**Kick-off: six-axis robot arm for bin picking**

Cell builders buy our arms, bolt them into their own cells and answer to the end user for uptime. They need a six-axis industrial robot arm that lifts steel rings out of bins and also takes ordinary tools. We plan 1,500 a year. It is a mid-priced product: cost matters, but a stopped cell costs our buyers more.

**Work**
- Payload 20 kg at the tool flange, tool included; reach 1,811 mm to the wrist centre.
- Tool load up to 40 N m about the wrist's roll and bend axes, and 20 N m about the flange axis.
- Travel with a bare flange, from base to flange, at least: 360, 230, 260, 360, 240 and 720°. The base must leave no blind sector.
- Speeds in the same order, at least: 170, 150, 150, 320, 320 and 480°/s.
- Repeatability ±0.1 mm.
- 30,000 running hours at half torque and a quarter of top speed.

**Picking tool, supplied with the arm**
- Rings up to 3 kg, from bins 350 mm deep, with the wrist staying above the rim.
- The picking head is bought: Ø48, 60 mm long, M16 stud, one 6 mm air line.

**Fits to**
- Cell table: four M16 anchors on a 300 mm square. The fixed base stays within 450 mm square, cabinet plugs not counted.
- Tool flange: ISO 9409-1-50-4-M6.
- Our present cabinet: 3 × 200 V servo supply, 1 kW mean draw, 24 V for brakes and tools.
- Cell builders want 24 V, eight inputs, eight outputs and switched air on the moving arm.

**Surroundings**
- Indoors, with oil mist and metal dust; IP54.
- At most 280 kg with the picking tool, so that a common workshop hoist can place it.
- The arm must hold its pose when power fails.

Processes and suppliers are open.

The designer's answer:

**1. Full stretch sets the shoulder drive**

The links are 150 mm from base axis to shoulder, 790 mm to the elbow, then 250 mm up and 835 mm forward to the wrist. Reach is 150 + 790 + √(250² + 835²) = 1,811.6 mm. The flange lies 100 mm further out.

- Payload at the shoulder: 20 × 9.81 × 1.76 = 345 N m.
- Payload at the elbow: 20 × 9.81 × 0.97 = 190 N m.
- With the arm's own weight I estimate 1,128 N m at the shoulder and 419 N m at the elbow, still to be tested.

So mass beyond the shoulder is expensive, and mass below it is not.

**2. One arm beside the turret, not a fork around it**

The shoulder motor stands 230 mm out of the turret's far side. The second leg of a fork would have to pass outside it, 282 mm from the base axis. A single arm on the near side swings freely through 260°. The elbow brings the forearm back over the base axis, so the payload sits only 120 mm sideways from the shoulder's output face: 20 × 9.81 × 0.12 = 24 N m, which the reducer's main bearings take.

**3. Gearing for each axis**

J1 to J3 get cycloidal reducers with built-in main bearings. J4 to J6 get hypoid sets behind a 33:44 spur pair. I take 85 % efficiency in the cycloidals and 60 to 65 % in the hypoids; some ratings are limited by gears, not motors.

| Axis | Ratio | Steady need, N m | Rated / peak, N m | Speed, °/s |
|---|---|---|---|---|
| J1 | 121 | none from gravity | 970 / 2,450 | 195 |
| J2 | 151 | 1,128 | 1,220 / 2,870 | 162 |
| J3 | 130 | 419 | 470 / 1,170 | 180 |
| J4 | 80 | 40 | 65 / 180 | 360 |
| J5 | 80 | 60 | 70 / 130 | 360 |
| J6 | 53 | 20 | 36 / 70 | 550 |

J2 shows the method: 9.55 N m × 151 × 0.85 = 1,226 N m. At 140:1 the same motor would give 1,136 N m, 12 short of what a 40 N m tool asks at full stretch. A sun of 16 teeth and planets of 60 stand on the same centres as 17 and 59, which make 140:1, so the higher ratio needs no other room in the turret. Its price is speed: 162°/s instead of 175, against a target of 150.

Every motor has a spring-applied brake. At the shoulder it holds 20 × 151 = 3,020 N m.

**4. A base that turns past a full circle**

The cables must rise through the middle, so the J1 motor stands 120 mm off the axis and drives a hollow centre gear. A motor on the axis would save a gear pair but block the Ø54 cable tube.

A fixed stop fails the travel target. A 24 mm dog and a Ø40 buffer at 182 mm radius use up 64/182 rad, or 20°, which leaves 340°. Instead the dog throws a pawl from one buffer to the other, which allows ±185°. The pawl lies flat on the base's front, so the base stays 388 mm long from buffer to panel connectors.

**5. Wrist motors near the wrist, gears in the cheeks**

J5 and J6 motors lie side by side in the forearm. Behind the elbow they would relieve J3 of 3.75 kg × 9.81 × 0.59 m = 22 N m, but their nested drive shafts would fill the J4 bore that the cables need.

A motor on the bend axis would add 132 mm to a 214 mm wide fork. A J6 motor inside the wrist body would be 112 mm long without its gears, as long as the whole body. So each cheek carries a hypoid pair, and a mitre pair turns the drive of J6 to the flange. The price is that J5 bears the reaction of J6: 40 + 20 = 60 N m of its 70. The controller also has to cancel the coupling between them.

The pinion blocks are C45 steel, so they grow with their pinions. Yet 63 mm of aluminium lie between their round dowels and the bend axis, so the warm mesh has to be worked out.

**6. One oil bath, its covers sealed without cut gaskets**

A bulkhead separates the wrist's oil from motors and cables. Silicone, cured in place, runs round it and both cheek covers as one body, so the widely spaced M4 screws need little force; a leak test must bear that out. Lip seals run on hardened, ground tracks; the thin rear end of the J4 spindle carries a wear sleeve.

**7. Iron below the shoulder, aluminium beyond it**

Base and turret are cast iron and ductile iron: stiff, and no load on J2. An iron lower arm would weigh 2.6 times as much as A356, and J2 has little to spare.

The arm's waist is a closed box about 111 × 89 mm with walls near 9 mm. At J2's peak, 2,870 N m / 92,000 mm³ = 31 MPa. Notches and fatigue are not in that sum, and are still to be calculated. Fourteen M10 screws on Ø104 hold it by friction: 14 × 45 kN × 0.15 × 0.052 m = 4,900 N m. A steel ring spreads their heads' load on the aluminium.

**8. Cables that twist over length**

- J1: the lines are gripped low in the base and again under the hood, so 185° spreads over the run between.
- J2 and J3: the harness loops beside each joint and lies in a channel along the arm.
- J4: leads pass a smooth Ø42 liner, then lie in two loose turns in the forearm.
- J1 and J2 draw 48 A at peak through 2.5 mm² cores and 70 A plugs. The wrist has one trunk of 18 × 0.75 mm².
- A box behind the elbow holds the air valve, the terminal board and a 19-pole tool socket.
- On one of the eight tool outputs, the valve would leave the cell builder seven. So it has a core of its own, the nineteenth in the tool cable. One core with rings of 6 and 12 round it makes 19, so the cable stays at Ø6.

**9. A slender rod for the bin**

Rod and picking head reach 402 mm beyond the rod's flange. With the rod level, a 3 kg ring loads J5 with 3 × 9.81 × 0.56 = 16 N m. A full 20 kg cannot hang there with the rod level; that load belongs close to the flange.

**Making, at 1,500 a year**

- Base, turret, lower arm, elbow and forearm: cored castings, with draft and core openings, then milled. The forearm's J5 seats are bored in one pass.
- Wrist body and cheek covers: gravity die cast.
- Motor cover, valve box, lid and J4 liner: straight-pull mouldings.
- Hood, guard, panel and brackets: laser-cut steel sheet, bent where needed.
- Shafts and spur gears: turned, any teeth or splines hobbed; gears hardened and ground.
- Bought: motors, reducers, hypoid and mitre sets, bearings, seals, connectors.

**Assembly and service**

1. Fit cable tube, pawl and buffers to the base.
2. Build reducer and centre gear into the turret, lower it, and bolt it from inside the base.
3. Add J1 motor, J2 drive and lower arm.
4. Build elbow and forearm on benches, where shims set the wrist's gear meshes.
5. Bolt the elbow to the arm, slide the J4 spindle in, then shim and clamp it from behind.
6. Lay the harness, close the covers, fill grease and oil, and master the joints at their zero slots.

The motors of J1 to J4 unbolt singly; those of J5 and J6 come out only with the longer cheek cover off. Each takes its brake with it, so arm and tool must first hang from a hoist or rest on a prop. Every motor lead has a keyed plug.

**Check against the brief**

| Target | Verdict |
|---|---|
| 20 kg payload | to be tested: by estimate J2 has 1,220 − 1,128 = 92 N m spare at full stretch with the load at the flange; a 40 N m tool, whose 20 kg hang 40 / (20 × 9.81) − 0.1 = 0.104 m beyond the flange, asks 1,148 N m of J2 and leaves 72 |
| Reach 1,811 mm | met |
| Wrist loads 40 / 40 / 20 N m | met by ratings: J5 60 of 70 N m with both loads |
| Travel | met with a bare flange: 370, 260, 295, 400, 360, 900° |
| Speeds | met by ratings, one axis at a time; J6 can lose speed while J5 turns |
| ±0.1 mm | to be tested |
| 30,000 h | to be tested; I estimate 35,000 h for the pinion bearings |
| 3 kg rings, 350 mm bins | length met at 402 mm; grip to be tested |
| Anchors, flange | met |
| Base within 450 mm | met, 388 × 343 mm |
| 200 V supply | voltages met: motors for 200 V, brakes for 24 V; ask whether the cabinet's amplifier gives J1 and J2 their 48 A peaks |
| 1 kW mean | to be tested |
| Tool signals and air | 24 V and eight inputs met at the elbow, switched air at the forearm; outputs missed by one until the cabinet gives a ninth for the valve; its core is laid, but whether the cabinet has an output to spare must be checked |
| IP54 | to be tested |
| 280 kg | met, 252 kg with tool |
| Holds when power fails | met by brake ratings: J2 3,020 N m for 1,148, J3 8 × 130 = 1,040 for 439, J4 1.3 × 80 = 104 for 40, J5 1.9 × 80 = 152 for 60, J6 1.3 × 53 = 69 for 20 |
| Mid-range cost | not costed |

Trade-offs I accept:
- J2 runs close to its rating when stretched out, but only if its measured load stays within it.
- With the picking tool's outside hose fitted, J5 and J6 use only part of their travel.
- The wrist's mitre room takes a few minutes to fill with oil.

The wrist has no breather, and that stays open: the pressure of its warm air and oil must be set against what the lip seals bear, and may call for one.

The rubber buffers don't hold J2's peak torque: 2,870 / 0.131 = 21,900 N on 14 mm of a Ø40 sleeve is 39 MPa, which crushes rubber onto its steel pin. The arm's lug must meet more of the sleeve, and a runaway at full speed would do worse damage. The stops must still halt the loaded arm, even if a buffer is then scrap; that energy has to be worked out and tested, and larger buffers may cost some travel.

J2's reducer must be rated for 1,230 N m in the 204 mm case that is drawn, and its maker has to confirm that. A larger one would be dearer and need wider seats in turret and arm. And 1,220 is only 6 % over an estimated 1,148 N m, so J2's load must be measured before the ratio is fixed. J3 needs the same two checks: its 470 N m, in a 165 mm case, are only 7 % over an estimated 419 + 20 = 439 N m.

The model that follows has no stops that are proven to halt a runaway, so that need is missed. It holds up the release, as do the loads and reducer ratings of J2 and J3, the wrist's pressure and the cabinet's ninth output.

design.py (build123d, millimetres) builds the pieces and their assembly, and ends with product, the parts list, where each made piece names the folder of its shop programs. Part 1 of 6:

FILE: design.py
"""Six-axis industrial robot arm, 20 kg payload, 1811 mm reach, with fork wrist and bin-picking rod."""

import functools
import math
from collections import namedtuple

from build123d import *


# Machined features. way: the side that the tool comes from; level: the face's coordinate on that axis;
# spots and corners: on the other two axes, in the order x, y, z; rise: how far the cut clears above the level;
# beyond: where a flat ends at a shoulder; island: an outline that stays; sink: diameter and rise of a counterbore; pitch: of a fine thread.
# A saddle is a channel along x with round corners; a groove runs round the outside of its outline, and a rebate round the inside; a gland is the face groove of an O-ring.
Flat = namedtuple("Flat", "name way level rise beyond", defaults=(None,))
Pocket = namedtuple("Pocket", "name way level corners rise island", defaults=(None,))
Bore = namedtuple("Bore", "name way level spot d depth rise fit", defaults=(0, False))
Holes = namedtuple("Holes", "name way level spots d depth kind sink pitch", defaults=("drill", None, None))
Saddle = namedtuple("Saddle", "name way level start end half radius rise")
Groove = namedtuple("Groove", "name way level corners width")
Rebate = namedtuple("Rebate", "name way level corners rise")
Gland = namedtuple("Gland", "name way level spot bore")
# Sheet metal. A leaf is a flat face; a fold leaves its edge from p to q (anticlockwise) and carries the next leaf.
Leaf = namedtuple("Leaf", "corners holes folds taps", defaults=((), (), ()))
Fold = namedtuple("Fold", "p q angle leaf radius", defaults=(None,))
Motor = namedtuple("Motor", "square flange pcd screw spigot pilot shaft reach key tip stator brake encoder cap rotor plug")
Plug = namedtuple("Plug", "width height corner length text")
Reducer = namedtuple("Reducer", "od flange body pilot end output face back planets module sun planet pins")
WAYS = {"+X": (1, 0, 0), "-X": (-1, 0, 0), "+Y": (0, 1, 0), "-Y": (0, -1, 0), "+Z": (0, 0, 1), "-Z": (0, 0, -1)}


def polar(radius, *angles, about=(0, 0)):
    return [(about[0] + radius * math.cos(math.radians(a)), about[1] + radius * math.sin(math.radians(a))) for a in angles]


def bolt_circle(pcd, count, start=0, about=(0, 0), skip=()):
    return polar(pcd / 2, *(start + 360 * k / count for k in range(count) if k not in skip), about=about)


def oblong(u0, u1, v0, v1, radius=0):
    return [(u0, v0, radius), (u1, v0, radius), (u1, v1, radius), (u0, v1, radius)]


def both_sides(half):
    """An outline from its half at positive v, mirrored about v = 0."""
    return [(u, -v, *rest) for u, v, *rest in half] + list(reversed(half))


def grid(us, vs):
    return [(u, v) for u in us for v in vs]


def sized(spots, d):
    return [(u, v, d) for u, v in spots]


def inset(corners, by):
    """The outline moved inward all round."""
    points = [Vector(c[0], c[1]) for c in corners]
    hand = math.copysign(1, sum(a.cross(b).Z for a, b in zip(points, points[1:] + points[:1])))
    moved = []
    for k, here in enumerate(points):
        a, b = (here - points[k - 1]).normalized(), (points[(k + 1) % len(points)] - here).normalized()
        there = here + Vector(-a.Y - b.Y, a.X + b.X) * (hand * by / (1 + a.dot(b)))
        moved.append((there.X, there.Y, corners[k][2] and max(corners[k][2] - math.copysign(1, hand * a.cross(b).Z) * by, 0.5)))
    return moved


def arc_band(inner, outer, start, end, about=(0, 0)):
    """The outline of a sector of a ring, between two radii and two angles."""
    count = math.ceil((end - start) / 90)
    step = (end - start) / count

    def rim(r):
        corners = polar(r / math.cos(math.radians(step / 2)), *(start + step * (k + 0.5) for k in range(count)), about=about)
        return sized(polar(r, start, about=about), 0) + sized(corners, r) + sized(polar(r, end, about=about), 0)

    return rim(outer) + rim(inner)[::-1]


def port(name, way, level, spot, depth, rise):
    """Thread and spot face for a collared plug DIN 908 M10 x 1."""
    return Holes(name, way, level, [spot], 10, depth, "tap", (16, rise), 1)


def grease_way(name, level, spot):
    """The way from a reducer's output face through the hub of the lower arm, with the seat of its O-ring"""
    return Holes(name, "+Y", level - GROOVE, [spot], 8, 12, sink=(14.2, GROOVE))


def zero_mark(way, level, start, end, rise):
    """A mastering slot. At a joint's zero a gauge blade lies in the slots of both its links"""
    (u0, v0), (u1, v1), half = start, end, MARK_WIDTH / 2
    return Pocket("zero mark", way, level, oblong(u0 - half, u1 + half, v0 - half, v1 + half, half), rise)


# ---------------------------------------------------------------- axes and pose
SHOULDER = SHOULDER_X, SHOULDER_Z = 150, 525
LOWER_ARM, ELBOW_OFFSET, FOREARM, FLANGE_DISTANCE = 790, 250, 835, 100
POSE = {"J1": 0, "J2": 63, "J3": -17, "J4": 120, "J5": 8, "J6": 0}
TRAVEL = {"J1": (-185, 185), "J2": (-100, 160), "J3": (-90, 205), "J4": (-200, 200), "J5": (-180, 180), "J6": (-450, 450)}
MOUNT_Z = 452  # the foot is bolted to a cell table, this far above the bottom of the bin
AXIS, ARM_TOP, J4_LINE, WRIST_CENTRE = (0, 0), (LOWER_ARM, 0), (0, ELBOW_OFFSET), (FOREARM, 0)

# ---------------------------------------------------------------- standards
PITCH = {3: 0.5, 4: 0.7, 5: 0.8, 6: 1, 8: 1.25, 10: 1.5, 12: 1.75, 16: 2, 20: 2.5}
CLEAR = {3: 3.4, 4: 4.5, 5: 5.5, 6: 6.6, 8: 9, 10: 11, 12: 13.5, 16: 18}
HEAD = {3: 5.5, 4: 7, 5: 8.5, 6: 10, 8: 13, 10: 16, 12: 18, 16: 24}
SOCKET = {3: 2.5, 4: 3, 5: 4, 6: 5, 8: 6, 10: 8, 12: 10, 16: 14}
SINK = {4: 8, 5: 9.5, 6: 11, 8: 15, 10: 18, 12: 20}
LEAD_IN, STOCK, DRAFT, GASKET, SHIM, MARK_WIDTH = 0.6, 3, 2.5, 0.5, 0.5, 4
CORD, GROOVE, FOAM, FOAM_GAP = 2, 1.6, 5, 3.4  # an O-ring and a sponge seal, free and fitted
PLAY, WIDE_PLAY, PRESS = 0.04, 0.16, 0.02  # on a spigot, on a spigot over 155, and in a bearing's seats
CLOSE_PLAY, PIN_PLAY = 0.02, 0.01  # on a spigot that centres gears, and on a dowel that sets their mesh
CAST, ALUMINIUM, MILD_STEEL, SHEET_STEEL = "aluminium A356", "aluminium 6061-T6", "mild steel S235", "steel DC01"
PLATE_STEEL, SHAFT_STEEL, ALLOY_STEEL, GEAR_STEEL = "structural steel S355", "steel C45", "alloy steel 42CrMo4", "case-hardening steel 16MnCr5"

# ---------------------------------------------------------------- bought drives
MAIN_PLUG = Plug(46, 46, 23, 60, "keyed quick-lock motor plug M40, three phases and earth 630 V 70 A, and two brake contacts")
ELBOW_PLUG = Plug(26, 26, 13, 45, "keyed quick-lock motor plug M23, 6 poles, 630 V 30 A")
WRIST_PLUG = Plug(19, 12, 1.5, 22, "keyed latching plug, 2 x 3 poles at 5.7 pitch, 600 V 16 A")
ENCODER_PLUG = Plug(10, 10, 5, 12, "keyed push-pull plug, 7 poles, 2 A")
POWER_TRUNK_PLUG = Plug(20, 36, 1.5, 12, "keyed latching plug, 3 x 6 poles at 5.7 pitch, 600 V 16 A")
ENCODER_TRUNK_PLUG = Plug(16, 26, 1.5, 14, "keyed latching plug with screen, 26 poles, 2 A")
MAIN_MOTOR = Motor(square=130, flange=12, pcd=145, screw=8, spigot=110, pilot=5, shaft=24, reach=55, key=8, tip=6, stator=150, brake=48, encoder=32, cap=84, rotor=74, plug=MAIN_PLUG)
ELBOW_MOTOR = Motor(square=100, flange=10, pcd=115, screw=8, spigot=95, pilot=3, shaft=19, reach=35, key=6, tip=5, stator=88, brake=32, encoder=20, cap=64, rotor=60, plug=ELBOW_PLUG)
WRIST_MOTOR = Motor(square=60, flange=6, pcd=70, screw=5, spigot=50, pilot=3, shaft=11, reach=24, key=4, tip=4, stator=64, brake=30, encoder=18, cap=44, rotor=34, plug=WRIST_PLUG)
J5_MOTOR = WRIST_MOTOR._replace(stator=84)  # J5 bears the reaction of J6 too
J2_REDUCER = Reducer(od=204, flange=20, body=152, pilot=18, end=42, output=128, face=50, back=-14, planets=-25, module=1, sun=16, planet=60, pins=40)
J3_REDUCER = Reducer(od=165, flange=18, body=122, pilot=12, end=52, output=100, face=60, back=8, planets=-1, module=0.8, sun=17, planet=55, pins=40)
J1_REDUCER = Reducer(od=250, flange=59, body=210, pilot=5, end=59, output=170, face=68, back=12, planets=1, module=1.75, sun=48, planet=33, pins=52)
J1_MODULE, J1_PINION_TEETH, J1_WHEEL_TEETH = J1_REDUCER.module, 32, 105
WRIST_MODULE, WRIST_PINION_TEETH, WRIST_WHEEL_TEETH = 1, 33, 44
HYPOID_RATIO = {"J4": 60, "J5": 60, "J6": 40}
MITRE_MODULE, MITRE_TEETH, MITRE_FACE, MITRE_BACKLASH, MITRE_FRONT, MITRE_BACK, MITRE_HUB = 3, 22, 15.5, 0.02, 24, 48, 28.8
SPLINE, SPLINE_Z, SPLINE_NECK = (0.7, 26), (MITRE_FRONT + 0.5, 39), 16  # module and teeth, from and to, and the hob's run-out
HYPOID_OFFSET, J4_HYPOID_OFFSET = 20, 35
SPUR_DISTANCE = WRIST_MODULE * (WRIST_PINION_TEETH + WRIST_WHEEL_TEETH) / 2
SPUR_REACH = math.sqrt(SPUR_DISTANCE**2 - HYPOID_OFFSET**2)
# bore, outside, width
CENTRE_BEARING, J4_BEARING, J5_BEARING, J6_BEARING = (70, 90, 10), (80, 100, 10), (55, 72, 9), (50, 80, 13)
PINION_BEARING, CROSS_BEARING, NOSE_BEARING = (15, 35, 11), (20, 32, 7), (15, 28, 7)
NEEDLE_BEARING, THRUST_RACE = (15, 24, 23), (15, 28, 9)  # NKXR 15, and the part of it that stands out of its seat
PINION_BEARING_Z, PINION_SHOULDER, WHEEL_BORE = 34, 29, 10  # from the motor's flange; the bore behind an outer ring; the spur wheel's seat
TUBE_SEAL, J4_SEAL, J5_SEAL, J6_SEAL = (60, 75, 8), (120, 140, 12), (60, 72, 4), (63, 75, 8)
CENTRE_SPRING, CENTRE_SPRING_FREE = 3.5, 7.5


def journal(bearing):
    return bearing[0] + (PRESS if bearing[0] > 40 else PRESS / 2)


def housing(bearing):
    return bearing[1] - (PRESS if bearing[1] > 40 else PRESS / 2)


# ---------------------------------------------------------------- end stops: a rubber sleeve on a steel pin
BUFFER_D, BUFFER_LENGTH, STOP_PIN_D, STOP_PIN_ROOT, STOP_PIN_HEAD, BUFFER_GRIP = 40, 38, 28, 30, 3, 26


def stop_seats(way, level, spots):
    return [*(Bore("stop pin seat", way, level, spot, STOP_PIN_D, STOP_PIN_ROOT, fit=True) for spot in spots),
            Holes("buffer screws", way, level + {"+": -1, "-": 1}[way[0]] * STOP_PIN_ROOT, spots, 10, 17, "tap")]


# ---------------------------------------------------------------- base: foot, walls and connector panel
FOOT, FOOT_PAD, FOOT_HEIGHT, ANCHOR, BASE_TOP, PANEL_X = 343, 118, 28, 150, 238, -148
BASE_PLAN = both_sides([(-146, 96, 16), (-62, 163, 70), (168, 163, 158)])
PANEL_Z, PANEL_SIZE, WINDOW_SIZE = 118, (190, 176), (140, 126)
CARRIER_Z = BASE_TOP - 6
J1_SEAT = CARRIER_Z + J1_REDUCER.face
TUBE_BORE, TUBE_FLANGE, TUBE_FOOT, TUBE_TOP = 54, 84, 8, 412
TUBE_FACE = CARRIER_Z - 0.08  # the flange stays just under the face that carries the reducer, and still squeezes its O-ring
WAIST_GRIP, CLAMP_TUBE_D, CLAMP_TUBE_FLANGE, CLAMP_TUBE_SEAT, CEILING = 74, 60, 64.5, CARRIER_Z - TUBE_FOOT - 4, 203
TUBE_PIN = Holes("cable tube dowel", "+Z", CARRIER_Z - TUBE_FOOT, polar(37.5, 0), 4, 8, "ream")
J1_OUTPUT_HOLES = Holes("J1 carrier screws", "+Z", CARRIER_Z, polar(71, *(a + b for a in (30, 150, 270) for b in (-22, 0, 22))), CLEAR[12], CARRIER_Z - CEILING + 1)  # RV-100C: nine M12 on 142
J1_OUTPUT_FACES = J1_OUTPUT_HOLES._replace(way="-Z", level=CEILING, depth=0, sink=(22, 3))
GREASE_RISER = Holes("J1 grease riser", "+Z", CARRIER_Z - GROOVE, [(-71, -13)], 8, 12, sink=(14.2, GROOVE))  # grease enters under the reducer, and leaves over the gears
J1_INLET = port("J1 grease inlet", "-X", -134, (GREASE_RISER.spots[0][1], 221), 11, 4)
# The dog throws a pawl from one buffer over to the other, so J1 turns more than once round, and is stopped 2 degrees past its travel
PAWL_PAD, PAWL_Z, PAWL_LENGTH, PAWL_HALF, PAWL_THICK, PAWL_PIVOT = 163, 110, 146, 12, 20, (16, 25)
J1_BUFFER_Y, J1_BUFFER_RISE = 70, 105
J1_BUFFERS = grid((J1_BUFFER_Y, -J1_BUFFER_Y), (PAWL_Z + J1_BUFFER_RISE,))
PAWL_LEAN = math.degrees(math.atan2(J1_BUFFER_Y, J1_BUFFER_RISE) - math.asin((BUFFER_D / 2 + PAWL_HALF) / math.hypot(J1_BUFFER_Y, J1_BUFFER_RISE)))
PAWL_TAP = Holes("pawl pivot", "+X", PAWL_PAD, [(0, PAWL_Z)], 12, 23, "tap")
PANEL_TAPS = Holes("panel screws", "-X", PANEL_X, grid((-85, 85), (PANEL_Z - 76, PANEL_Z, PANEL_Z + 76)), 5, 10, "tap")
EARTH_TAP = Holes("earth screw", "-X", PANEL_X, [(52, 40)], 5, 11, "tap")
MARK_ANGLE = -112
MARK_TAPS = Holes("zero mark screws", "+Z", BASE_TOP, polar(137, MARK_ANGLE - 3, MARK_ANGLE + 3), 4, 8, "tap")
ANCHOR_HOLES = Holes("anchor holes", "-Z", 0, grid((-ANCHOR, ANCHOR), (-ANCHOR, ANCHOR)), CLEAR[16], FOOT_HEIGHT + 1)  # M16 anchors
BASE_CUTS = [
    Flat("mounting face", "-Z", 0, STOCK),
    J1_OUTPUT_FACES, ANCHOR_HOLES,
    Flat("top face", "+Z", BASE_TOP, STOCK),
    Bore("carrier register", "+Z", BASE_TOP, AXIS, J1_REDUCER.output, BASE_TOP - CARRIER_Z, fit=True),
    Bore("cable tube seat", "+Z", CARRIER_Z, AXIS, TUBE_FLANGE, TUBE_FOOT, fit=True),
    Bore("clamp tube recess", "+Z", CARRIER_Z - TUBE_FOOT, AXIS, CLAMP_TUBE_FLANGE + 0.5, CARRIER_Z - TUBE_FOOT - CLAMP_TUBE_SEAT),
    Bore("clamp tube seat", "+Z", CLAMP_TUBE_SEAT, AXIS, CLAMP_TUBE_D, 21, fit=True),
    J1_OUTPUT_HOLES, GREASE_RISER, TUBE_PIN, MARK_TAPS,
    Holes("anchor faces", "+Z", FOOT_HEIGHT - 2, ANCHOR_HOLES.spots, CLEAR[16], 0, sink=(32, 2)),
    Pocket("panel face", "-X", PANEL_X, oblong(-116, 116, FOOT_HEIGHT + 1, 222, 11), 7),
    PANEL_TAPS, EARTH_TAP, J1_INLET, Holes("J1 grease way", "-X", J1_INLET.level, J1_INLET.spots, 7, GREASE_RISER.spots[0][0] - J1_INLET.level),
    Pocket("stop pad", "+X", PAWL_PAD, oblong(-112, 112, PAWL_Z - 30, BASE_TOP + 14, 11), 6),
    *stop_seats("+X", PAWL_PAD, J1_BUFFERS), PAWL_TAP,
]

# ---------------------------------------------------------------- turret
DISC_X, DISC_R, DISC_BOTTOM, DISC_TOP = -20, 170, J1_SEAT - J1_REDUCER.pilot, 352
PEDESTAL_TOP, J1_MOTOR_Z, J2_SEAT, J2_MOTOR_Y, TURRET_TOP = 408, 398, -70, 52, 642
J1_MOTOR_AT = (0, J1_MODULE * (J1_PINION_TEETH + J1_WHEEL_TEETH) / 2)
UPRIGHT = [(14, 310, 8), (140, 310, 20), (200, 385, 60), (266, 478, 90), (266, 590, 70), (222, TURRET_TOP + 2, 30), (52, TURRET_TOP + 2, 34)]
PEDESTAL = [(-150, 310, 8), (40, 310, 8), (40, PEDESTAL_TOP + 5, 8), (-138, PEDESTAL_TOP + 5, 8)]
BUFFER_R, LUG_Y = 131, -91
UPRIGHT_WINDOWS = oblong(98, 148, 364, 412, 14), oblong(-10, 80, 562, 606, 10)  # the dry hollow opens to the far side and under the hood
J2_BUFFERS = polar(BUFFER_R, 218, 262, about=SHOULDER)
CENTRE_GEAR_TOP = 331
CENTRE_SEAT_TOP = CENTRE_GEAR_TOP + CENTRE_BEARING[2] + CENTRE_SPRING  # the outer ring slides under a wave spring
TUBE_TRACK = (CENTRE_SEAT_TOP - 6, CENTRE_SEAT_TOP + 12)
J1_CASE_PCD, J1_CASE_GRIP = 233, 47  # RV-100C: fourteen M10 through the case
J1_CASE_TAPS = Holes("J1 case screws", "-Z", J1_SEAT, bolt_circle(J1_CASE_PCD, 16, 90, skip=(0, 8)), 10, 21, "tap")
J1_CASE_PIN = Holes("J1 case dowel", "-Z", J1_SEAT, polar(J1_CASE_PCD / 2, -90), 8, 10, "ream")
POINTER_PIN = Holes("zero pointer", "-Z", DISC_BOTTOM, polar(155, MARK_ANGLE), MARK_WIDTH, 8, "ream")  # it hangs before the slot of the zero mark plate
J1_MOTOR_TAPS = Holes("J1 motor screws", "+Z", J1_MOTOR_Z, bolt_circle(MAIN_MOTOR.pcd, 4, 45, J1_MOTOR_AT), 8, 15, "tap")
J2_CASE_TAPS = Holes("J2 case screws", "-Y", J2_SEAT, bolt_circle(176, 16, 11.25, SHOULDER), 10, 17, "tap")
J2_MOTOR_TAPS = Holes("J2 motor screws", "+Y", J2_MOTOR_Y, bolt_circle(MAIN_MOTOR.pcd, 4, 45, SHOULDER), 8, 15, "tap")
TURRET_SPARE_TAP = Holes("spare thread", "-Y", J2_SEAT, [(36, 469)], 8, 14, "tap")
SIDE_PLATE_TAPS = Holes("side plate screws", "+Z", PEDESTAL_TOP, grid((-68, -42), (-40, 30)), 6, 10, "tap")
DOG_TAPS = Holes("stop dog screws", "-Z", DISC_BOTTOM, grid((-182,), (-25, 25)), 12, 19, "tap")
EYE_X = -186
EYE_TAPS = Holes("lifting eye threads", "+Z", DISC_TOP, grid((EYE_X,), (-66, 66)), 10, 20, "tap")  # for eye bolts DIN 580 M10: collar 25, ring 45
DISC_TAPS = Holes("plugged threads", "+Z", DISC_TOP - 8, [*grid((-158,), (-46, 46)), (-3, -114), (31, -110)], 10, 15, "tap", (20, 8))
TURRET_PLUGS = J2_INLET, J1_OUTLET = [
    port("J2 grease inlet", "+Z", TURRET_TOP - 3, (176, -26), 11, 6),
    port("J1 grease outlet", "+Y", 172, (0, 322), 22, 22),
]
TURRET_CUTS = [  # gear chambers, registers and motor faces
    Flat("underside", "-Z", DISC_BOTTOM, 2 * STOCK),
    Bore("J1 case register", "-Z", DISC_BOTTOM, AXIS, J1_REDUCER.od, J1_REDUCER.pilot, fit=True),
    Bore("centre gear chamber", "-Z", J1_SEAT, AXIS, 196, CENTRE_GEAR_TOP - J1_SEAT),
    Bore("centre bearing seat", "-Z", CENTRE_GEAR_TOP, AXIS, CENTRE_BEARING[1], CENTRE_BEARING[2] + CENTRE_SPRING, fit=True),
    Bore("tube seal seat", "-Z", CENTRE_SEAT_TOP, AXIS, TUBE_SEAL[1], TUBE_SEAL[2] + 1, fit=True),
    J1_CASE_TAPS, J1_CASE_PIN, POINTER_PIN, DOG_TAPS,
    Bore("J2 case face", "-Y", J2_SEAT, SHOULDER, 216, 0, STOCK),
    *(Bore("buffer face", "-Y", J2_SEAT, spot, 56, 0, STOCK) for spot in J2_BUFFERS),
    Bore("spare boss face", "-Y", J2_SEAT, *TURRET_SPARE_TAP.spots, 28, 0, STOCK),
    Bore("J2 case register", "-Y", J2_SEAT, SHOULDER, J2_REDUCER.body, 30, fit=True),
    J2_CASE_TAPS, *stop_seats("-Y", J2_SEAT, J2_BUFFERS), TURRET_SPARE_TAP,
    Holes("transport threads", "-Y", -160, grid((DISC_X - 70, DISC_X + 70), (312,)), 12, 18, "tap", (20, 3)),
    Bore("J2 motor face", "+Y", J2_MOTOR_Y, SHOULDER, 200, 0, STOCK),
    Bore("J2 motor register", "+Y", J2_MOTOR_Y, SHOULDER, MAIN_MOTOR.spigot, 26, fit=True),
    J2_MOTOR_TAPS, J1_OUTLET,
    Pocket("hood seat", "+Z", PEDESTAL_TOP, oblong(-160, -14, -84, 76, 11), 6),
    Flat("J1 motor face", "+Z", J1_MOTOR_Z, 10, 54),
    Bore("J1 motor register", "+Z", J1_MOTOR_Z, J1_MOTOR_AT, MAIN_MOTOR.spigot, MAIN_MOTOR.pilot + 1, fit=True),
    Bore("J1 pinion chamber", "+Z", J1_MOTOR_Z - MAIN_MOTOR.pilot - 1, J1_MOTOR_AT, 66, 86),
    Pocket("eye pad", "+Z", DISC_TOP, oblong(EYE_X - 32, EYE_X + 24, -100, 100, 11), 7),
    zero_mark("+Z", TURRET_TOP - 4, (SHOULDER_X, J2_SEAT), (SHOULDER_X, -42), 5),
    J1_MOTOR_TAPS, SIDE_PLATE_TAPS, EYE_TAPS, DISC_TAPS, J2_INLET, Holes("J2 grease way", "+Z", J2_INLET.level, J2_INLET.spots, 7, 74),
    Holes("equipment thread", "+Z", DISC_TOP, [(EYE_X, 0)], 8, 14, "tap"),
]

# ---------------------------------------------------------------- lower arm: x along it, from J2
ARM_INNER, ARM_OUTER, ARM_WAIST, ARM_DRAFT, ARM_WALL = -115, -238, 58, 3, 9
LOWER_HUB, UPPER_HUB, LOWER_CAP_Y, UPPER_CAP_Y, CHANNEL_FLOOR = 98, 85, -188, -210, -204
ARM_SLOPE = [(-120, -192, 0), (-30, -192, 300), (256, ARM_OUTER - STOCK, 300), (716, ARM_OUTER - STOCK, 30), (784, UPPER_CAP_Y - 2, 80), (900, UPPER_CAP_Y - 2, 0), (900, -60, 0), (-120, -60, 0)]
J2_OUTPUT_Y = J2_SEAT - J2_REDUCER.face
J3_SEAT = -78
J3_OUTPUT_Y = J3_SEAT - J3_REDUCER.face
LOWER_FLOOR, UPPER_FLOOR = J2_OUTPUT_Y - 24, J3_OUTPUT_Y - 24
LOWER_CAP, UPPER_CAP = (156, 12), (116, 10)
LOWER_RING, UPPER_RING, RING_THICK = (126, 82), (96, 54), 5  # steel rings spread the carrier screws' load on the casting
J3_BUFFER = (93, 106)
J3_BUFFER_ANGLE, J3_BUFFER_HALF = math.degrees(math.atan2(*J3_BUFFER)), math.degrees(math.asin(BUFFER_D / 2 / math.hypot(*J3_BUFFER)))
J3_LUG = arc_band(125, 148, TRAVEL["J3"][1] - J3_BUFFER_ANGLE + J3_BUFFER_HALF, 360 + TRAVEL["J3"][0] - J3_BUFFER_ANGLE - J3_BUFFER_HALF, ARM_TOP)
J2_OUTPUT_PIN = Holes("J2 carrier dowel", "+Y", J2_OUTPUT_Y, [(36, 0)], 8, 10, "ream")
J3_OUTPUT_PIN = Holes("J3 carrier dowel", "+Y", J3_OUTPUT_Y, [(LOWER_ARM + 24, 0)], 8, 10, "ream")
ARM_EARTH_TAP = Holes("earth screw", "-Y", CHANNEL_FLOOR + 1, [(174, 22)], 5, 10, "tap", (28, 2))
CORE_WINDOWS, CORE_WINDOW_D = (210, 410, 610), 50
J2_OUTPUT_HOLES = Holes("J2 carrier screws", "-Y", LOWER_FLOOR, bolt_circle(104, 16, 90, skip=(0, 8)), CLEAR[10], 26)
J3_OUTPUT_HOLES = Holes("J3 carrier screws", "-Y", UPPER_FLOOR, bolt_circle(76, 12, 0, ARM_TOP, skip=(0, 6)), CLEAR[10], 26)
LOWER_CAP_TAPS = Holes("lower cap screws", "-Y", LOWER_FLOOR, bolt_circle(104, 2, 90), 8, 15, "tap")
UPPER_CAP_TAPS = Holes("upper cap screws", "-Y", UPPER_FLOOR, bolt_circle(76, 2, 0, ARM_TOP), 6, 16, "tap")
CABLE_COVER_TAPS = Holes("cable cover screws", "-Y", ARM_OUTER, grid((272, 695), (-37, 37)), 8, 16, "tap")
ARM_PAD_TAPS = Holes("equipment threads", "-Y", ARM_OUTER, grid((293, 670), (-37, 37)), 8, 16, "tap")
# grease enters J2 and J3 on the motor's side, crosses the reducer, and leaves through carrier and hub under the hub cap
J2_GREASE_WAY, J3_GREASE_WAY = grease_way("J2 grease way", J2_OUTPUT_Y, (0, 30)), grease_way("J3 grease way", J3_OUTPUT_Y, (LOWER_ARM, 18))
ARM_PLUGS = [port("J2 grease outlet", "-Y", LOWER_FLOOR + 1, *J2_GREASE_WAY.spots, 10, 1), port("J3 grease outlet", "-Y", UPPER_FLOOR + 1, *J3_GREASE_WAY.spots, 10, 1)]
ARM_CUTS = [  # registers, core plugs and carrier screws
    Pocket("gate face", "+Y", ARM_INNER - 44, oblong(-LOWER_HUB - 26, 2 - LOWER_HUB, -40, 40, 11), 44),
    Bore("J2 hub face", "+Y", ARM_INNER, AXIS, 180, 0, STOCK),
    Bore("J2 carrier register", "+Y", ARM_INNER, AXIS, J2_REDUCER.output, ARM_INNER - J2_OUTPUT_Y, fit=True),
    Bore("J3 case clearance", "+Y", ARM_INNER, ARM_TOP, J3_REDUCER.body + 6, 18),
    Bore("J3 carrier register", "+Y", ARM_INNER - 18, ARM_TOP, J3_REDUCER.output, ARM_INNER - 18 - J3_OUTPUT_Y, fit=True),
    *(Bore("core plug seat", "+Y", ARM_INNER, (x, 0), CORE_WINDOW_D, ARM_WALL + 1, fit=True) for x in CORE_WINDOWS),
    zero_mark("+Y", LUG_Y - 3, (106, 0), (140, 0), 3), zero_mark("+Y", ARM_INNER - 3, (LOWER_ARM + 62, 0), (LOWER_ARM + UPPER_HUB + 1, 0), 3),
    J2_OUTPUT_PIN, J3_OUTPUT_PIN, J2_GREASE_WAY, J3_GREASE_WAY,
    Pocket("cable cover face", "-Y", ARM_OUTER, oblong(220, 740, -96, 96, 11), STOCK),
    Bore("lower cap seat", "-Y", LOWER_CAP_Y, AXIS, LOWER_CAP[0] + 0.5, LOWER_CAP[1], 24),
    Bore("J2 screw face", "-Y", LOWER_FLOOR, AXIS, LOWER_RING[0] + 2, 0, 34),
    Bore("upper cap seat", "-Y", UPPER_CAP_Y, ARM_TOP, UPPER_CAP[0] + 0.5, UPPER_CAP[1], 30),
    Bore("J3 screw face", "-Y", UPPER_FLOOR, ARM_TOP, UPPER_RING[0] + 2, 0, 50),
    J2_OUTPUT_HOLES, J3_OUTPUT_HOLES, LOWER_CAP_TAPS, UPPER_CAP_TAPS, CABLE_COVER_TAPS, ARM_PAD_TAPS, ARM_EARTH_TAP, *ARM_PLUGS,
]

# ---------------------------------------------------------------- elbow: x along the forearm, from J3
ELBOW_SIDE, COVER_SEAM, COVER_TOP, COVER_WALL, COVER_DRAFT, J3_MOTOR_Y = -74, -58, 130, 3, 2, -20
J4_REAR, J4_FRONT, J4_PINION_X, J4_PLATE_Z, MOTOR_PLATE, J4_COVER_D = 93, 238, 135, 124, 8, 186
J4_BEARINGS, J4_RING_X, J4_MOTOR_Z = (150, 200), 111, J4_PLATE_Z - MOTOR_PLATE - 2 * GASKET
CAP_NIP = 0.2  # the bearings of J4 and of its pinion stand so far proud, so that their caps clamp them
J4_FLOOR, J4_SHOULDER, J4_SHOULDER_D, J4_RING_THICK = J4_BEARINGS[0] + CAP_NIP, J4_BEARINGS[1] + J4_BEARING[2], 94, 4
WHEEL_FLOOR, J4_PINION_SEAT = J4_MOTOR_Z + PINION_BEARING_Z + CAP_NIP, 2 * PINION_BEARING[2] - CAP_NIP
J4_PINION_AT = (J4_PINION_X, J4_HYPOID_OFFSET)
J4_MOTOR_AT = (J4_PINION_X - SPUR_REACH, J4_HYPOID_OFFSET + HYPOID_OFFSET)
COVER_PLAN = [(-92, -66, 24), (140, -66, 24), (196, 50, 80), (230, 146, 14), (-40, 146, 24), (-100, 96, 40), (-124, 52, 40), (-124, -20, 40)]
BARREL = [(0, 152, 200), (62, 155, 20), (98, 188, 20), (98, 286, 40), (46, 343, 40), (0, 346, 200), (-46, 343, 40), (-98, 286, 40), (-98, 188, 20), (-62, 155, 20)]
J4_PLATE_PLAN = oblong(58, 168, 2, 90)
PINION_CHAMBER, PINION_WALL = (40, 23), 7  # diameter and depth; a boss on the collar closes it
ELBOW_INLET, INLET_D = (192, 158), 34
COVER_RIM, COLLAR_PLAN, COLLAR_TOP, COLLAR_DRAFT = COVER_SEAM + FOAM_GAP, oblong(4, 260, 114, 180, 12), 92, 3  # a cast collar fills the cover's notch
COLLAR_OUTLET, OUTLET_D, OUTLET_Z = (34, 24), 32, 124
RIB_TOP = COVER_SEAM + 34
GUSSET_PLAN = [(-52, 40, 3), (-30, 40, 3), (42, 136, 3), (20, 136, 3)]  # a gusset ties the collar's free end to the J3 motor's boss
GUSSET_SIDE = [(ELBOW_SIDE, 30, 0), (RIB_TOP, 30, 0), (RIB_TOP, 124, 45), (COLLAR_TOP, 124, 0), (ELBOW_SIDE, 150, 0)]  # its back sweeps up into the collar
J3_CASE_TAPS = Holes("J3 case screws", "-Y", J3_SEAT, bolt_circle(143, 16, 11.25), 8, 14, "tap")
J3_MOTOR_TAPS = Holes("J3 motor screws", "+Y", J3_MOTOR_Y, bolt_circle(ELBOW_MOTOR.pcd, 4, 45), 8, 17, "tap")
PILLAR_TAPS = Holes("cover pillars", "+Y", COVER_SEAM - 1, [(-92, 10), (-36, 112), (78, -47), (174, 48)], 5, 8, "tap", (16, 1))
JUNCTION_TAPS = Holes("connector block screws", "+Y", COVER_SEAM, grid((136,), (-8, 36)), 4, 9, "tap")
J4_PLATE_TAPS = Holes("J4 motor plate screws", "-Z", J4_PLATE_Z, grid((66, 160), (10, 82)), 5, 11, "tap")
J4_PLATE_PINS = Holes("J4 motor plate dowels", "-Z", J4_PLATE_Z, [(92, 10), (146, 82)], 4, 7, "ream")
J4_COVER_TAPS = Holes("J4 cover screws", "-X", J4_REAR, bolt_circle(172, 6, 30, J4_LINE), 5, 11, "tap")
J4_CAP_TAPS = Holes("bearing cap screws", "-Z", WHEEL_FLOOR, bolt_circle(44, 4, 45, J4_PINION_AT), 4, 10, "tap")
J4_CLAMP_TAPS = Holes("clamp ring screws", "-X", J4_FLOOR, bolt_circle(114, 6, 30, J4_LINE), 5, 14, "tap")
J3_BUFFER_Y = ELBOW_SIDE + 2
SLEEVE_BRACKET_TAPS = Holes("sleeve bracket screws", "-Y", J3_SEAT, [(136, 112), (136, 136)], 8, 13, "tap")
ELBOW_EYE_TAPS = Holes("lifting eye threads", "-X", -100, grid((-95,), (-50, -10)), 8, 17, "tap", (22, 4))  # for eye bolts DIN 580 M8: collar 20, ring 36
ELBOW_SPARE_TAPS = FRONT_SPARE_TAP, REAR_SPARE_TAP = [Holes("plugged thread", "+X", J4_FRONT, [(20, 175)], 5, 10, "tap"), Holes("plugged thread", "-X", -123, [(-66, -4)], 5, 10, "tap", (10, 1))]
ELBOW_PLUGS = J3_INLET, J4_INLET, J4_OUTLET = [
    port("J3 grease inlet", "-X", -54, (-38, 0), 18, 4),
    port("J4 oil inlet", "+Z", 342, (126, 0), 17, 5),  # it drains the bath when the forearm is thrown over backward
    port("J4 oil level", "+Y", 95, (136, 236), 22, 4),
]
ELBOW_CUTS = [
    Bore("J3 case face", "-Y", J3_SEAT, AXIS, 166, 0, STOCK),
    Bore("J3 case register", "-Y", J3_SEAT, AXIS, J3_REDUCER.body, J3_REDUCER.pilot + 2, fit=True),
    Pocket("sleeve bracket seat", "-Y", J3_SEAT, oblong(114, 158, 90, 154, 11), STOCK),
    Bore("buffer face", "-Y", J3_BUFFER_Y, J3_BUFFER, BUFFER_D + 2, 0, 2),
    *stop_seats("-Y", J3_BUFFER_Y, [J3_BUFFER]),
    zero_mark("-Y", ELBOW_SIDE + 3, (0, 90), (0, 110), 3),
    J3_CASE_TAPS, SLEEVE_BRACKET_TAPS,
    Holes("spare thread", "-Y", ELBOW_SIDE + 1, [(106, 80)], 8, 8, "tap", (11, 1)),
    Bore("harness inlet", "-Y", ELBOW_SIDE, ELBOW_INLET, INLET_D, 20, 12),
    Pocket("J3 motor face", "+Y", J3_MOTOR_Y, oblong(-64, 60, -64, 64, 11), STOCK),
    Bore("J3 motor register", "+Y", J3_MOTOR_Y, AXIS, ELBOW_MOTOR.spigot, ELBOW_MOTOR.pilot + 1, fit=True),
    J3_MOTOR_TAPS, PILLAR_TAPS, JUNCTION_TAPS, J4_OUTLET,
    Bore("J4 front face", "+X", J4_FRONT, J4_LINE, 190, 0, 8),
    Bore("J4 seal seat", "+X", J4_FRONT, J4_LINE, J4_SEAL[1], J4_SEAL[2] + 2, fit=True),
    Bore("spindle clearance", "+X", J4_FRONT - J4_SEAL[2] - 2, J4_LINE, 126, 8),
    Bore("bearing shoulder", "+X", J4_SHOULDER + 6, J4_LINE, J4_SHOULDER_D, 10),
    zero_mark("+X", J4_FRONT - 1.5, (75, ELBOW_OFFSET), (86, ELBOW_OFFSET), 1.5), FRONT_SPARE_TAP,
    Bore("J4 rear face", "-X", J4_REAR, J4_LINE, J4_COVER_D + 1, 0, 12),
    Bore("ring gear chamber", "-X", J4_REAR, J4_LINE, 158, J4_FLOOR - J4_REAR - STOCK - 1, fit=True),
    Bore("clamp ring face", "-X", J4_FLOOR, J4_LINE, 130, 0, STOCK),
    Bore("J4 bearing seat", "-X", J4_FLOOR, J4_LINE, J4_BEARING[1], J4_SHOULDER - J4_FLOOR, fit=True),
    J4_COVER_TAPS, J4_CLAMP_TAPS, ELBOW_EYE_TAPS, REAR_SPARE_TAP, J3_INLET,
    Pocket("J4 motor plate seat", "-Z", J4_PLATE_Z, oblong(54, 176, -4, 106, 11), 8),
    Bore("wheel chamber", "-Z", J4_PLATE_Z, J4_PINION_AT, 55, WHEEL_FLOOR - J4_PLATE_Z),
    Bore("pinion chamber", "-Z", J4_PLATE_Z, J4_MOTOR_AT, *PINION_CHAMBER),
    Bore("pinion bearing seat", "-Z", WHEEL_FLOOR, J4_PINION_AT, housing(PINION_BEARING), J4_PINION_SEAT, fit=True),
    Bore("hypoid pinion's way", "-Z", WHEEL_FLOOR + J4_PINION_SEAT, J4_PINION_AT, PINION_SHOULDER, 19),
    Bore("cable outlet", "-Z", OUTLET_Z, COLLAR_OUTLET, OUTLET_D, 22, 8),
    J4_CAP_TAPS, J4_PLATE_TAPS, J4_PLATE_PINS, J4_INLET,
]
BOX_X, BOX_SEAM, BOX_LID, BOX_Y, BOX_Z, BOX_WALL = 14, -85, -97, (-100, 25), (150, 324), 2.5
BOX_PLAN = oblong(*BOX_Y, *BOX_Z, 9)
BRACKET_SPOTS, BRACKET_NUT = J4_COVER_TAPS.spots[2:5], (-18, 311)
BOX_SPOTS = [*BRACKET_SPOTS, BRACKET_NUT]
GLAND_SPOTS = SIGNAL_GLAND, AIR_IN_GLAND = (-36, 272), (0, 286)
BOX_DRAFT, GLAND_HOLE, AIR_OUT_GLAND = 1.5, 12.3, (-17, 0)
HOSE_LOOP = [(6, -18, 408), (40, -32, 438), (80, -40, 444), (106, -40, 414), (98, -36, 368), (50, -16, 336), (50, 0, ELBOW_OFFSET)]  # from the box's outer wall into the bore of J4
TOOL_SOCKET_AT, TOOL_SOCKET_HOLE, TOOL_SOCKET_THREAD = (-64, 297), 20.2, 11  # in the box's far wall
VENT_SPOT, LID_RIM = (-70, 256), BOX_SEAM - FOAM_GAP  # the valve exhausts by the vent; the lid's pillars leave the foam a third squeezed
BOARD_AT, BOARD_SIZE, BOARD_THICK, BOARD_BOSS, VALVE_BOSS = (-28, 206), (76, 66), 1.6, 8, 14
BOX_GATE = (sum(BOX_Y) / 2, sum(BOX_Z) / 2)
BOARD_HOLES = grid((-33, 33), (-28, 28))
TRUNK_HEADER, VALVE_HEADER, TOOL_HEADER = (-8, 22), (20, 24), (-8, -24)
BOARD_SPOTS = [(BOARD_AT[0] + u, BOARD_AT[1] + v) for u, v in BOARD_HOLES]
VALVE_SPOTS = grid((0,), (268, 303))

# ---------------------------------------------------------------- forearm: x on the J4 line, y along J5
# The gears in the cheeks and the wrist run in one oil bath, which the motors' bulkhead shuts off from the tube.
TUBE_START, TUBE_D, TUBE_WALL, CROTCH, CHEEK_GAP, CHEEK_R = 242, 124, 6, 696, 55, 56  # the crotch is a plain wall across the fork
THICK_SEAM, SLIM_SEAM, CHEEK_OUTER, CHEEK_ROOM = -63, 88, 107, 45
TROUGH_Y, BEARING_TOP, HYPOID_Y, WRIST_MOTOR_X, CROTCH_INNER = 63, 69, 78, 652, 686
WRIST_MOTOR_Y, BOSS_TOP, BOSS_R, BULKHEAD_X = HYPOID_Y - SPUR_REACH, BEARING_TOP + SHIM, 44, WRIST_MOTOR_X + GASKET
# The covers seat metal to metal. One formed-in-place seal, which needs no clamping force, lies in their rebates and in the groove round the bulkhead
BULKHEAD_Y, BULKHEAD_Z, BULKHEAD_R, SEAL_RIB = 100, 44, 10, (648, 664)
SEAL_GROOVE, SEAL_REBATE = (4, 3), (2.5, 1)  # width and depth
BULKHEAD_PLAN = oblong(-BULKHEAD_Y, BULKHEAD_Y, -BULKHEAD_Z, BULKHEAD_Z, BULKHEAD_R)
BLOCK_X, BLOCK_Y, BLOCK_Z = (WRIST_MOTOR_X + PINION_BEARING_Z + SHIM + THRUST_RACE[2], 780), (TROUGH_Y + 0.5, 93), (-35, 32)  # steel, so that it grows as its pinion does
PAD_EDGE, PAD_HALF, PAD_END = -4, 34, 786  # the block lies on a thick pad of the cheek, level with the pinion's axis
SPINDLE_PILOT, NECK_D, NECK_X, WEB_X, WEB_D = 80, 74, TUBE_START + 8, 418, 40
BLOCK_SCREWS, BLOCK_PINS = grid((720, 756), (6,)) + grid((706, 770), (24,)), grid((704, 772), (6,))
RETAINER_ARC, RETAINER_THICK = (-112, 182), 3  # open where the pinion passes
RETAINER_SPOTS = polar(40, *(-100 + 67.5 * k for k in range(5)))
FORK_PLAN = [(405, -20, 10), (405, THICK_SEAM - 5, 10), (910, THICK_SEAM - 5, 3), (910, -CHEEK_GAP, 3), (CROTCH + 2, -CHEEK_GAP, 8),
             (CROTCH + 2, CHEEK_GAP, 12), (910, CHEEK_GAP, 4), (910, SLIM_SEAM + 5, 4), (566, SLIM_SEAM + 5, 70), (492, 46, 10)]
THICK_COVER_TAPS = Holes("thick cover screws", "-Y", THICK_SEAM, grid((422,), (-33, 33)) + grid((540, 654, 764), (-51, 51)) + polar(52, -35, 35, about=WRIST_CENTRE), 4, 10, "tap")
SLIM_COVER_TAPS = Holes("slim cover screws", "+Y", SLIM_SEAM, grid((630, 730, 814), (-51, 51)) + polar(51, 0, about=WRIST_CENTRE), 4, 9, "tap")
COVER_PINS = THICK_COVER_PINS, SLIM_COVER_PINS = [
    Holes("cover dowels", "-Y", THICK_SEAM, [(680, 51.5), (590, -51.5)], 4, 7, "ream"), Holes("cover dowels", "+Y", SLIM_SEAM, [(680, -51.5), (770, 51.5)], 4, 7, "ream")]
SPINDLE_TAPS = Holes("spindle screws", "-X", TUBE_START, bolt_circle(103, 12, 15), 6, 15, "tap")
BULKHEAD_HOLES = Holes("bulkhead screws", "+X", CROTCH - 1, grid((0,), (-16, 0, 16)), CLEAR[6], 11, sink=(12, 4))
BULKHEAD_PINS = Holes("bulkhead dowels", "+X", CROTCH, grid((0,), (-28, 28)), 4, 11, "ream", (8, 3))


def cheek_cuts(way, sign):
    """The seats of the pinion block and the bearing's retainer; the two cheeks are alike, half a turn apart."""
    def turned(spots, shift=0):
        return [(x + shift, sign * z, *rest) for x, z, *rest in spots]

    return [
        Pocket("pinion block pad", way, sign * HYPOID_Y, turned(oblong(676, FOREARM, -20, CHEEK_ROOM, 7)), SLIM_SEAM - HYPOID_Y),
        Bore("J5 boss face", way, sign * BOSS_TOP, WRIST_CENTRE, 2 * BOSS_R + 1, 0, 20),
        Pocket("ring gear room", way, sign * BOSS_TOP, oblong(PAD_END, FOREARM + 7, -CHEEK_ROOM, CHEEK_ROOM, 7), SLIM_SEAM - BOSS_TOP),
        Pocket("pinion trough", way, sign * TROUGH_Y, turned(oblong(676, 794, -CHEEK_ROOM, PAD_EDGE, 7)), SLIM_SEAM - TROUGH_Y),
        Bore("J5 pilot bore", way, sign * BOSS_TOP, WRIST_CENTRE, J5_BEARING[1] - 0.4, 16, fit=sign < 0),
        Holes("pinion block screws", way, sign * HYPOID_Y, turned(BLOCK_SCREWS), 8, 15, "tap"),
        Holes("pinion block dowels", way, sign * HYPOID_Y, turned(BLOCK_PINS), 8, 12, "ream"),
        Holes("retainer screws", way, sign * BOSS_TOP, turned(RETAINER_SPOTS, FOREARM), 4, 8.2, "tap"),
    ]

FOREARM_CUTS = [  # seats under the covers
    Bore("rear face", "-X", TUBE_START, AXIS, TUBE_D + 16, 0, 8),
    Bore("spindle register", "-X", TUBE_START, AXIS, SPINDLE_PILOT, NECK_X - TUBE_START, fit=True),
    SPINDLE_TAPS,
    BULKHEAD_HOLES, BULKHEAD_PINS,
    Pocket("thick cover face", "-Y", THICK_SEAM, oblong(390, 910, -68, 68, 11), 19, both_sides([(670, PAD_HALF, 8), (FOREARM - 10, BOSS_R, 100), (FOREARM + BOSS_R, BOSS_R, BOSS_R)])),
    Pocket("bulkhead seat", "-Y", 18, oblong(SEAL_RIB[0] - 14, CROTCH_INNER, -BULKHEAD_Z, BULKHEAD_Z, 11), 100),
    *cheek_cuts("-Y", -1), THICK_COVER_TAPS, THICK_COVER_PINS,
    zero_mark("-Y", 1 - CHEEK_GAP, (FOREARM + CHEEK_R - 1, 0), (FOREARM + CHEEK_R + 4, 0), 9),
    Pocket("slim cover face", "+Y", SLIM_SEAM, oblong(540, 910, -68, 68, 11), 6),
    Pocket("bulkhead slot", "+Y", 16, oblong(SEAL_RIB[0] - 14, SEAL_RIB[1] + 14, -BULKHEAD_Z, BULKHEAD_Z, 11), SLIM_SEAM - 16),
    *cheek_cuts("+Y", 1), SLIM_COVER_TAPS, SLIM_COVER_PINS,
    zero_mark("+Y", TUBE_D / 2 - 3, (TUBE_START - 1, 0), (TUBE_START + 16, 0), 3),
    Bore("J5 bearing seats, in line", "+Y", BOSS_TOP, WRIST_CENTRE, J5_BEARING[1], 2 * BOSS_TOP + 1, fit=True),
]
THICK_COVER_PLAN = both_sides([(412, 41, 14), (520, CHEEK_R, 200), (FOREARM + CHEEK_R, CHEEK_R, CHEEK_R - 3)])
THICK_COVER_ROOM = both_sides([(432, 32, 14), (520, CHEEK_ROOM, 200), (FOREARM + CHEEK_ROOM, CHEEK_ROOM, CHEEK_ROOM - 1)])
SLIM_COVER_PLAN = both_sides([(592, CHEEK_R, 24), (FOREARM + CHEEK_R, CHEEK_R, CHEEK_R - 3)])
SLIM_COVER_ROOM = both_sides([(608, CHEEK_ROOM, 6), (FOREARM + CHEEK_ROOM, CHEEK_ROOM, CHEEK_ROOM - 1)])
THICK_CROWN = [(400, 74, 0), (540, 82, 200), (650, CHEEK_OUTER, 200), (850, CHEEK_OUTER, 100), (910, CHEEK_OUTER - 9, 0)]
SLIM_CROWN = [(580, 96, 0), (660, CHEEK_OUTER, 150), (850, CHEEK_OUTER, 100), (910, CHEEK_OUTER - 9, 0)]
HOSE_OUTLET = Holes("hose outlet", "-Y", -79, [(512, 18)], 12, 8, sink=(20, 5))
WRIST_PLUGS = [port("wrist oil port", way, sign * (CHEEK_OUTER - 3.5), (688, sign * 30), 9.5, 4) for way, sign in (("-Y", -1), ("+Y", 1))]  # J4 turns one up to fill, and the other down to drain
THICK_COVER_HOLES = Holes("cover screws", "-Y", THICK_SEAM - 6, THICK_COVER_TAPS.spots[:-2], CLEAR[4], 7, sink=(SINK[4], 12))
THICK_NOSE_HOLES = Holes("nose screws", "-Y", THICK_SEAM - 19, THICK_COVER_TAPS.spots[-2:], CLEAR[4], 20)  # their pockets end above the bearing's retainer
POCKET_D, POCKET_SHIFT, POCKET_WALL = 14, 2.5, 4.5
SLIM_COVER_HOLES = Holes("cover screws", "+Y", SLIM_SEAM + 5, SLIM_COVER_TAPS.spots, CLEAR[4], 6)


def scallops(holes, rise):
    """Pockets for the screws along a cover's rim, open to the side."""
    spots = [tuple(Vector(x, z) + Vector(max(x - FOREARM, 0), z).normalized() * POCKET_SHIFT)[:2] for x, z in holes.spots if x > 500]
    return Holes("screw pockets", holes.way, holes.level, spots, POCKET_D, 0, sink=(POCKET_D, rise))


def cover_joint(way, room, dowels):
    """What is cut on a cover's joint side, in one set-up."""
    seam, outward, (width, depth) = dowels.level, -WAYS[way][1], SEAL_REBATE
    return [Flat("joint face", way, seam, STOCK), Saddle("bulkhead saddle", way, outward * BULKHEAD_Y, *SEAL_RIB, BULKHEAD_Z, BULKHEAD_R, BULKHEAD_Y - abs(seam)),
            Rebate("sealant rebate", way, seam + outward * depth, inset(room, -width), depth), dowels._replace(way=way)]


THICK_POCKETS, SLIM_POCKETS = [scallops(THICK_COVER_HOLES, 40), scallops(THICK_NOSE_HOLES, 26)], [scallops(SLIM_COVER_HOLES, 16)]
THICK_COVER_CUTS = [*cover_joint("+Y", THICK_COVER_ROOM, THICK_COVER_PINS), *THICK_POCKETS, THICK_COVER_HOLES, THICK_NOSE_HOLES, HOSE_OUTLET, WRIST_PLUGS[0]]
SLIM_COVER_CUTS = [*cover_joint("-Y", SLIM_COVER_ROOM, SLIM_COVER_PINS), *SLIM_POCKETS, SLIM_COVER_HOLES, WRIST_PLUGS[1]]

# ---------------------------------------------------------------- wrist body: x along J6, from J5
WRIST_HALF, WRIST_FRONT, WRIST_BACK, WRIST_ROOM, J6_BEARING_X, J6_PILOT = 53, 66, -46, 37, 58, 85
J6_REGISTER, MITRE_ROOM = J6_BEARING_X + 1, 40  # an O-ring lies on the register's floor, under the end of the housing's spigot
TRUNNION_SEAT, TRUNNION_PILOT, TRUNNION_O_RING = MITRE_BACK - SHIM, 58, 52
J6_HOUSING_TAPS = Holes("J6 housing screws", "+X", WRIST_FRONT, bolt_circle(94, 8, 22.5), 5, 12, "tap")
TRUNNION_TAPS = [
    Holes("J5 trunnion screws", "-Y", -TRUNNION_SEAT, bolt_circle(38, 8, 22.5), 6, 21.5, "tap"),
    Holes("J6 trunnion screws", "+Y", TRUNNION_SEAT, bolt_circle(42, 6, 30), 5, 12, "tap"),
]
WRIST_CUTS = [
    Flat("front face", "+X", WRIST_FRONT, STOCK),
    Bore("J6 housing register", "+X", WRIST_FRONT, AXIS, J6_PILOT, WRIST_FRONT - J6_REGISTER, fit=True),
    Bore("J6 shim recess", "+X", J6_REGISTER, AXIS, J6_BEARING[1] + 0.4, J6_REGISTER - J6_BEARING_X + SHIM),  # its shim is peeled so that the housing nips the outer ring by 0.02
    J6_HOUSING_TAPS,
    Flat("side face", "-Y", -WRIST_HALF, 4),
    Bore("J5 trunnion register", "-Y", -WRIST_HALF, AXIS, TRUNNION_PILOT, WRIST_HALF - TRUNNION_SEAT, fit=True),
    Bore("nose bearing seat", "-Y", -TRUNNION_SEAT, AXIS, housing(NOSE_BEARING), 19.5, fit=True),
    Gland("O-ring groove", "-Y", -TRUNNION_SEAT, AXIS, TRUNNION_O_RING), TRUNNION_TAPS[0],
    Flat("side face", "+Y", WRIST_HALF, 4),
    Bore("J6 trunnion register", "+Y", WRIST_HALF, AXIS, TRUNNION_PILOT, WRIST_HALF - TRUNNION_SEAT, fit=True),
    Bore("mitre hub clearance", "+Y", TRUNNION_SEAT, AXIS, MITRE_HUB + 0.6, 14),  # it holds the gear in line for its shaft
    Gland("O-ring groove", "+Y", TRUNNION_SEAT, AXIS, TRUNNION_O_RING), TRUNNION_TAPS[1],
]

# ---------------------------------------------------------------- round pieces: (diameter, z, chamfer), up the outside and down the bore
C, EDGE_BREAK = 0.5, 0.3  # edge breaks: on turned pieces, and round milled faces
RING_WEB, CRANK_FACE = (88, 94), {J1_REDUCER: 9, J2_REDUCER: 9, J3_REDUCER: 7}
CENTRE_GEAR_Z = J1_SEAT - J1_REDUCER.back
CENTRE_FOOT = CENTRE_BEARING[0] - CLOSE_PLAY  # g5: it slides into the reducer's bearing, and the wave spring holds it on its shoulder
CENTRE_SUN, CENTRE_WHEEL = (CENTRE_GEAR_Z + 1.5, J1_SEAT), (316, CENTRE_GEAR_TOP - 2)
CENTRE_WHEEL_BORE, CENTRE_WHEEL_SEAT = 75, 75.06  # the wheel is hobbed alone, and shrunk on over a key
CENTRE_KEY = 5, CENTRE_WHEEL_BORE, CENTRE_WHEEL[0] + 1, CENTRE_WHEEL[1]
J1_PINION_FACE, J2_PINION_FACE, J3_PINION_FACE, WRIST_PINION_FACE, WRIST_WHEEL_FACE = (68, 83), (95, 107), (56, 66), (13, 25), (15, 25)
CAP_THICK, NOSE_Z = 4, (-45, NOSE_BEARING[2] - 45)
J5_SHOULDER, CROSS_TOP, TRUNNION_END = BEARING_TOP - J5_BEARING[2], MITRE_BACK + 2 * CROSS_BEARING[2], BEARING_TOP + 2
J6_SHOULDER, J6_FRONT, ADAPTER_END, ROD_FLANGE_END, ROD_END, ROD_D, ROD_WALL = J6_BEARING_X + J6_BEARING[2], 96, 146, 158, 500, 26, 6  # the rod's end and its picker
HOSE_D, ROD_TIES = 6, (340, 460)
HOSE_Y = -(ROD_D + HOSE_D) / 2
RING_PILOT, J6_SEAL_X = 16 - CLOSE_PLAY, J6_FRONT - 8
ISO_PILOT, ISO_RECESS, ISO_PCD, ISO_OUTSIDE = 31.5, 6, 50, 63  # ISO 9409-1-50-4-M6
J4_COVER_X, SPINDLE_END, SPINDLE_FLANGE, SPINDLE_COLLAR, SPINDLE_BORE = J4_REAR - 10, J4_RING_X + 8 + SHIM, 218.5, 86, 66
J4_SPAN = J4_BEARINGS[0] + J4_BEARING[2], J4_BEARINGS[1]  # both spacers are ground to this length, and so keep the matched pair's preload
J4_JOURNAL = J4_BEARING[0] - 0.01  # the spindle is pushed in by hand, and its rings are clamped endwise
LINER_D, LINER_TIP, LINER_WALL, LINER_FILLET, LINER_X = 54, 47.5, 2.8, 1.6, (J4_COVER_X - 5, TUBE_START + 4, NECK_X - 0.4)
WHEEL_KEY, WHEEL_RECESS, WHEEL_WASHER, WHEEL_NUT = (3, WHEEL_BORE, 22, 32), (20, 19.5), 2, 6.8  # a full nut on a hardened washer lies in a recess of the wheel


def tip(module, teeth):
    return module * (teeth + 2)


def collar(d, start, end):
    """A length of one diameter, both edges broken."""
    return [(d, start, C), (d, end, C)]


def sleeve(outside, bore, start, end):
    return [(outside, start, 0.3), (outside, end, 0.3), (bore, end, 0.3), (bore, start, 0.3)]


def splined(shank):
    """The spline for a mitre gear, its run-out, and the start of the shank, which stands back so that the gear clamps the bearing."""
    return [(tip(*SPLINE), SPLINE_Z[0], C), (tip(*SPLINE), SPLINE_Z[1]), (SPLINE_NECK, SPLINE_Z[1]), (SPLINE_NECK, MITRE_BACK + SHIM), (shank, MITRE_BACK + SHIM, 0.3)]


def input_pinion(motor, reducer, face, hub, shank):
    start, root = motor.pilot + 1, reducer.module * (reducer.sun - 3)
    return [(hub, start, C), (hub, motor.reach + 5, 4), *shank, (root, shank[-1][1] if shank else motor.reach + 5), (root, face[0]), (tip(reducer.module, reducer.sun), face[0]),
            (tip(reducer.module, reducer.sun), face[1], C), (CLEAR[motor.tip], face[1]), (CLEAR[motor.tip], motor.reach + 1), (motor.shaft, motor.reach + 1), (motor.shaft, start, C)]


# a trunnion's pilot, seal track and journal
TRUNNION = [(TRUNNION_PILOT - CLOSE_PLAY, TRUNNION_SEAT, C), (TRUNNION_PILOT - CLOSE_PLAY, WRIST_HALF + 0.5),
            *collar(J5_SEAL[0], WRIST_HALF + 0.5, J5_SHOULDER), (journal(J5_BEARING), J5_SHOULDER), (journal(J5_BEARING), TRUNNION_END, 1)]
PROFILE = {
    "stop_pin": [(STOP_PIN_D - PLAY, -STOP_PIN_ROOT, 1), (STOP_PIN_D - PLAY, BUFFER_LENGTH - STOP_PIN_HEAD), *collar(32, BUFFER_LENGTH - STOP_PIN_HEAD, BUFFER_LENGTH),
                 (SINK[10], BUFFER_LENGTH, C), (SINK[10], BUFFER_GRIP), (CLEAR[10], BUFFER_GRIP), (CLEAR[10], -STOP_PIN_ROOT)],
    "clamp_tube": [(CLAMP_TUBE_D - 0.5, WAIST_GRIP, C), (CLAMP_TUBE_D - 0.5, CEILING - 1), (CLAMP_TUBE_D + 0.06, CEILING), (CLAMP_TUBE_D + 0.06, CLAMP_TUBE_SEAT), *collar(CLAMP_TUBE_FLANGE, CLAMP_TUBE_SEAT, CLAMP_TUBE_SEAT + 3.5),
                   (TUBE_BORE, CLAMP_TUBE_SEAT + 3.5, 1), (TUBE_BORE, WAIST_GRIP, 1)],
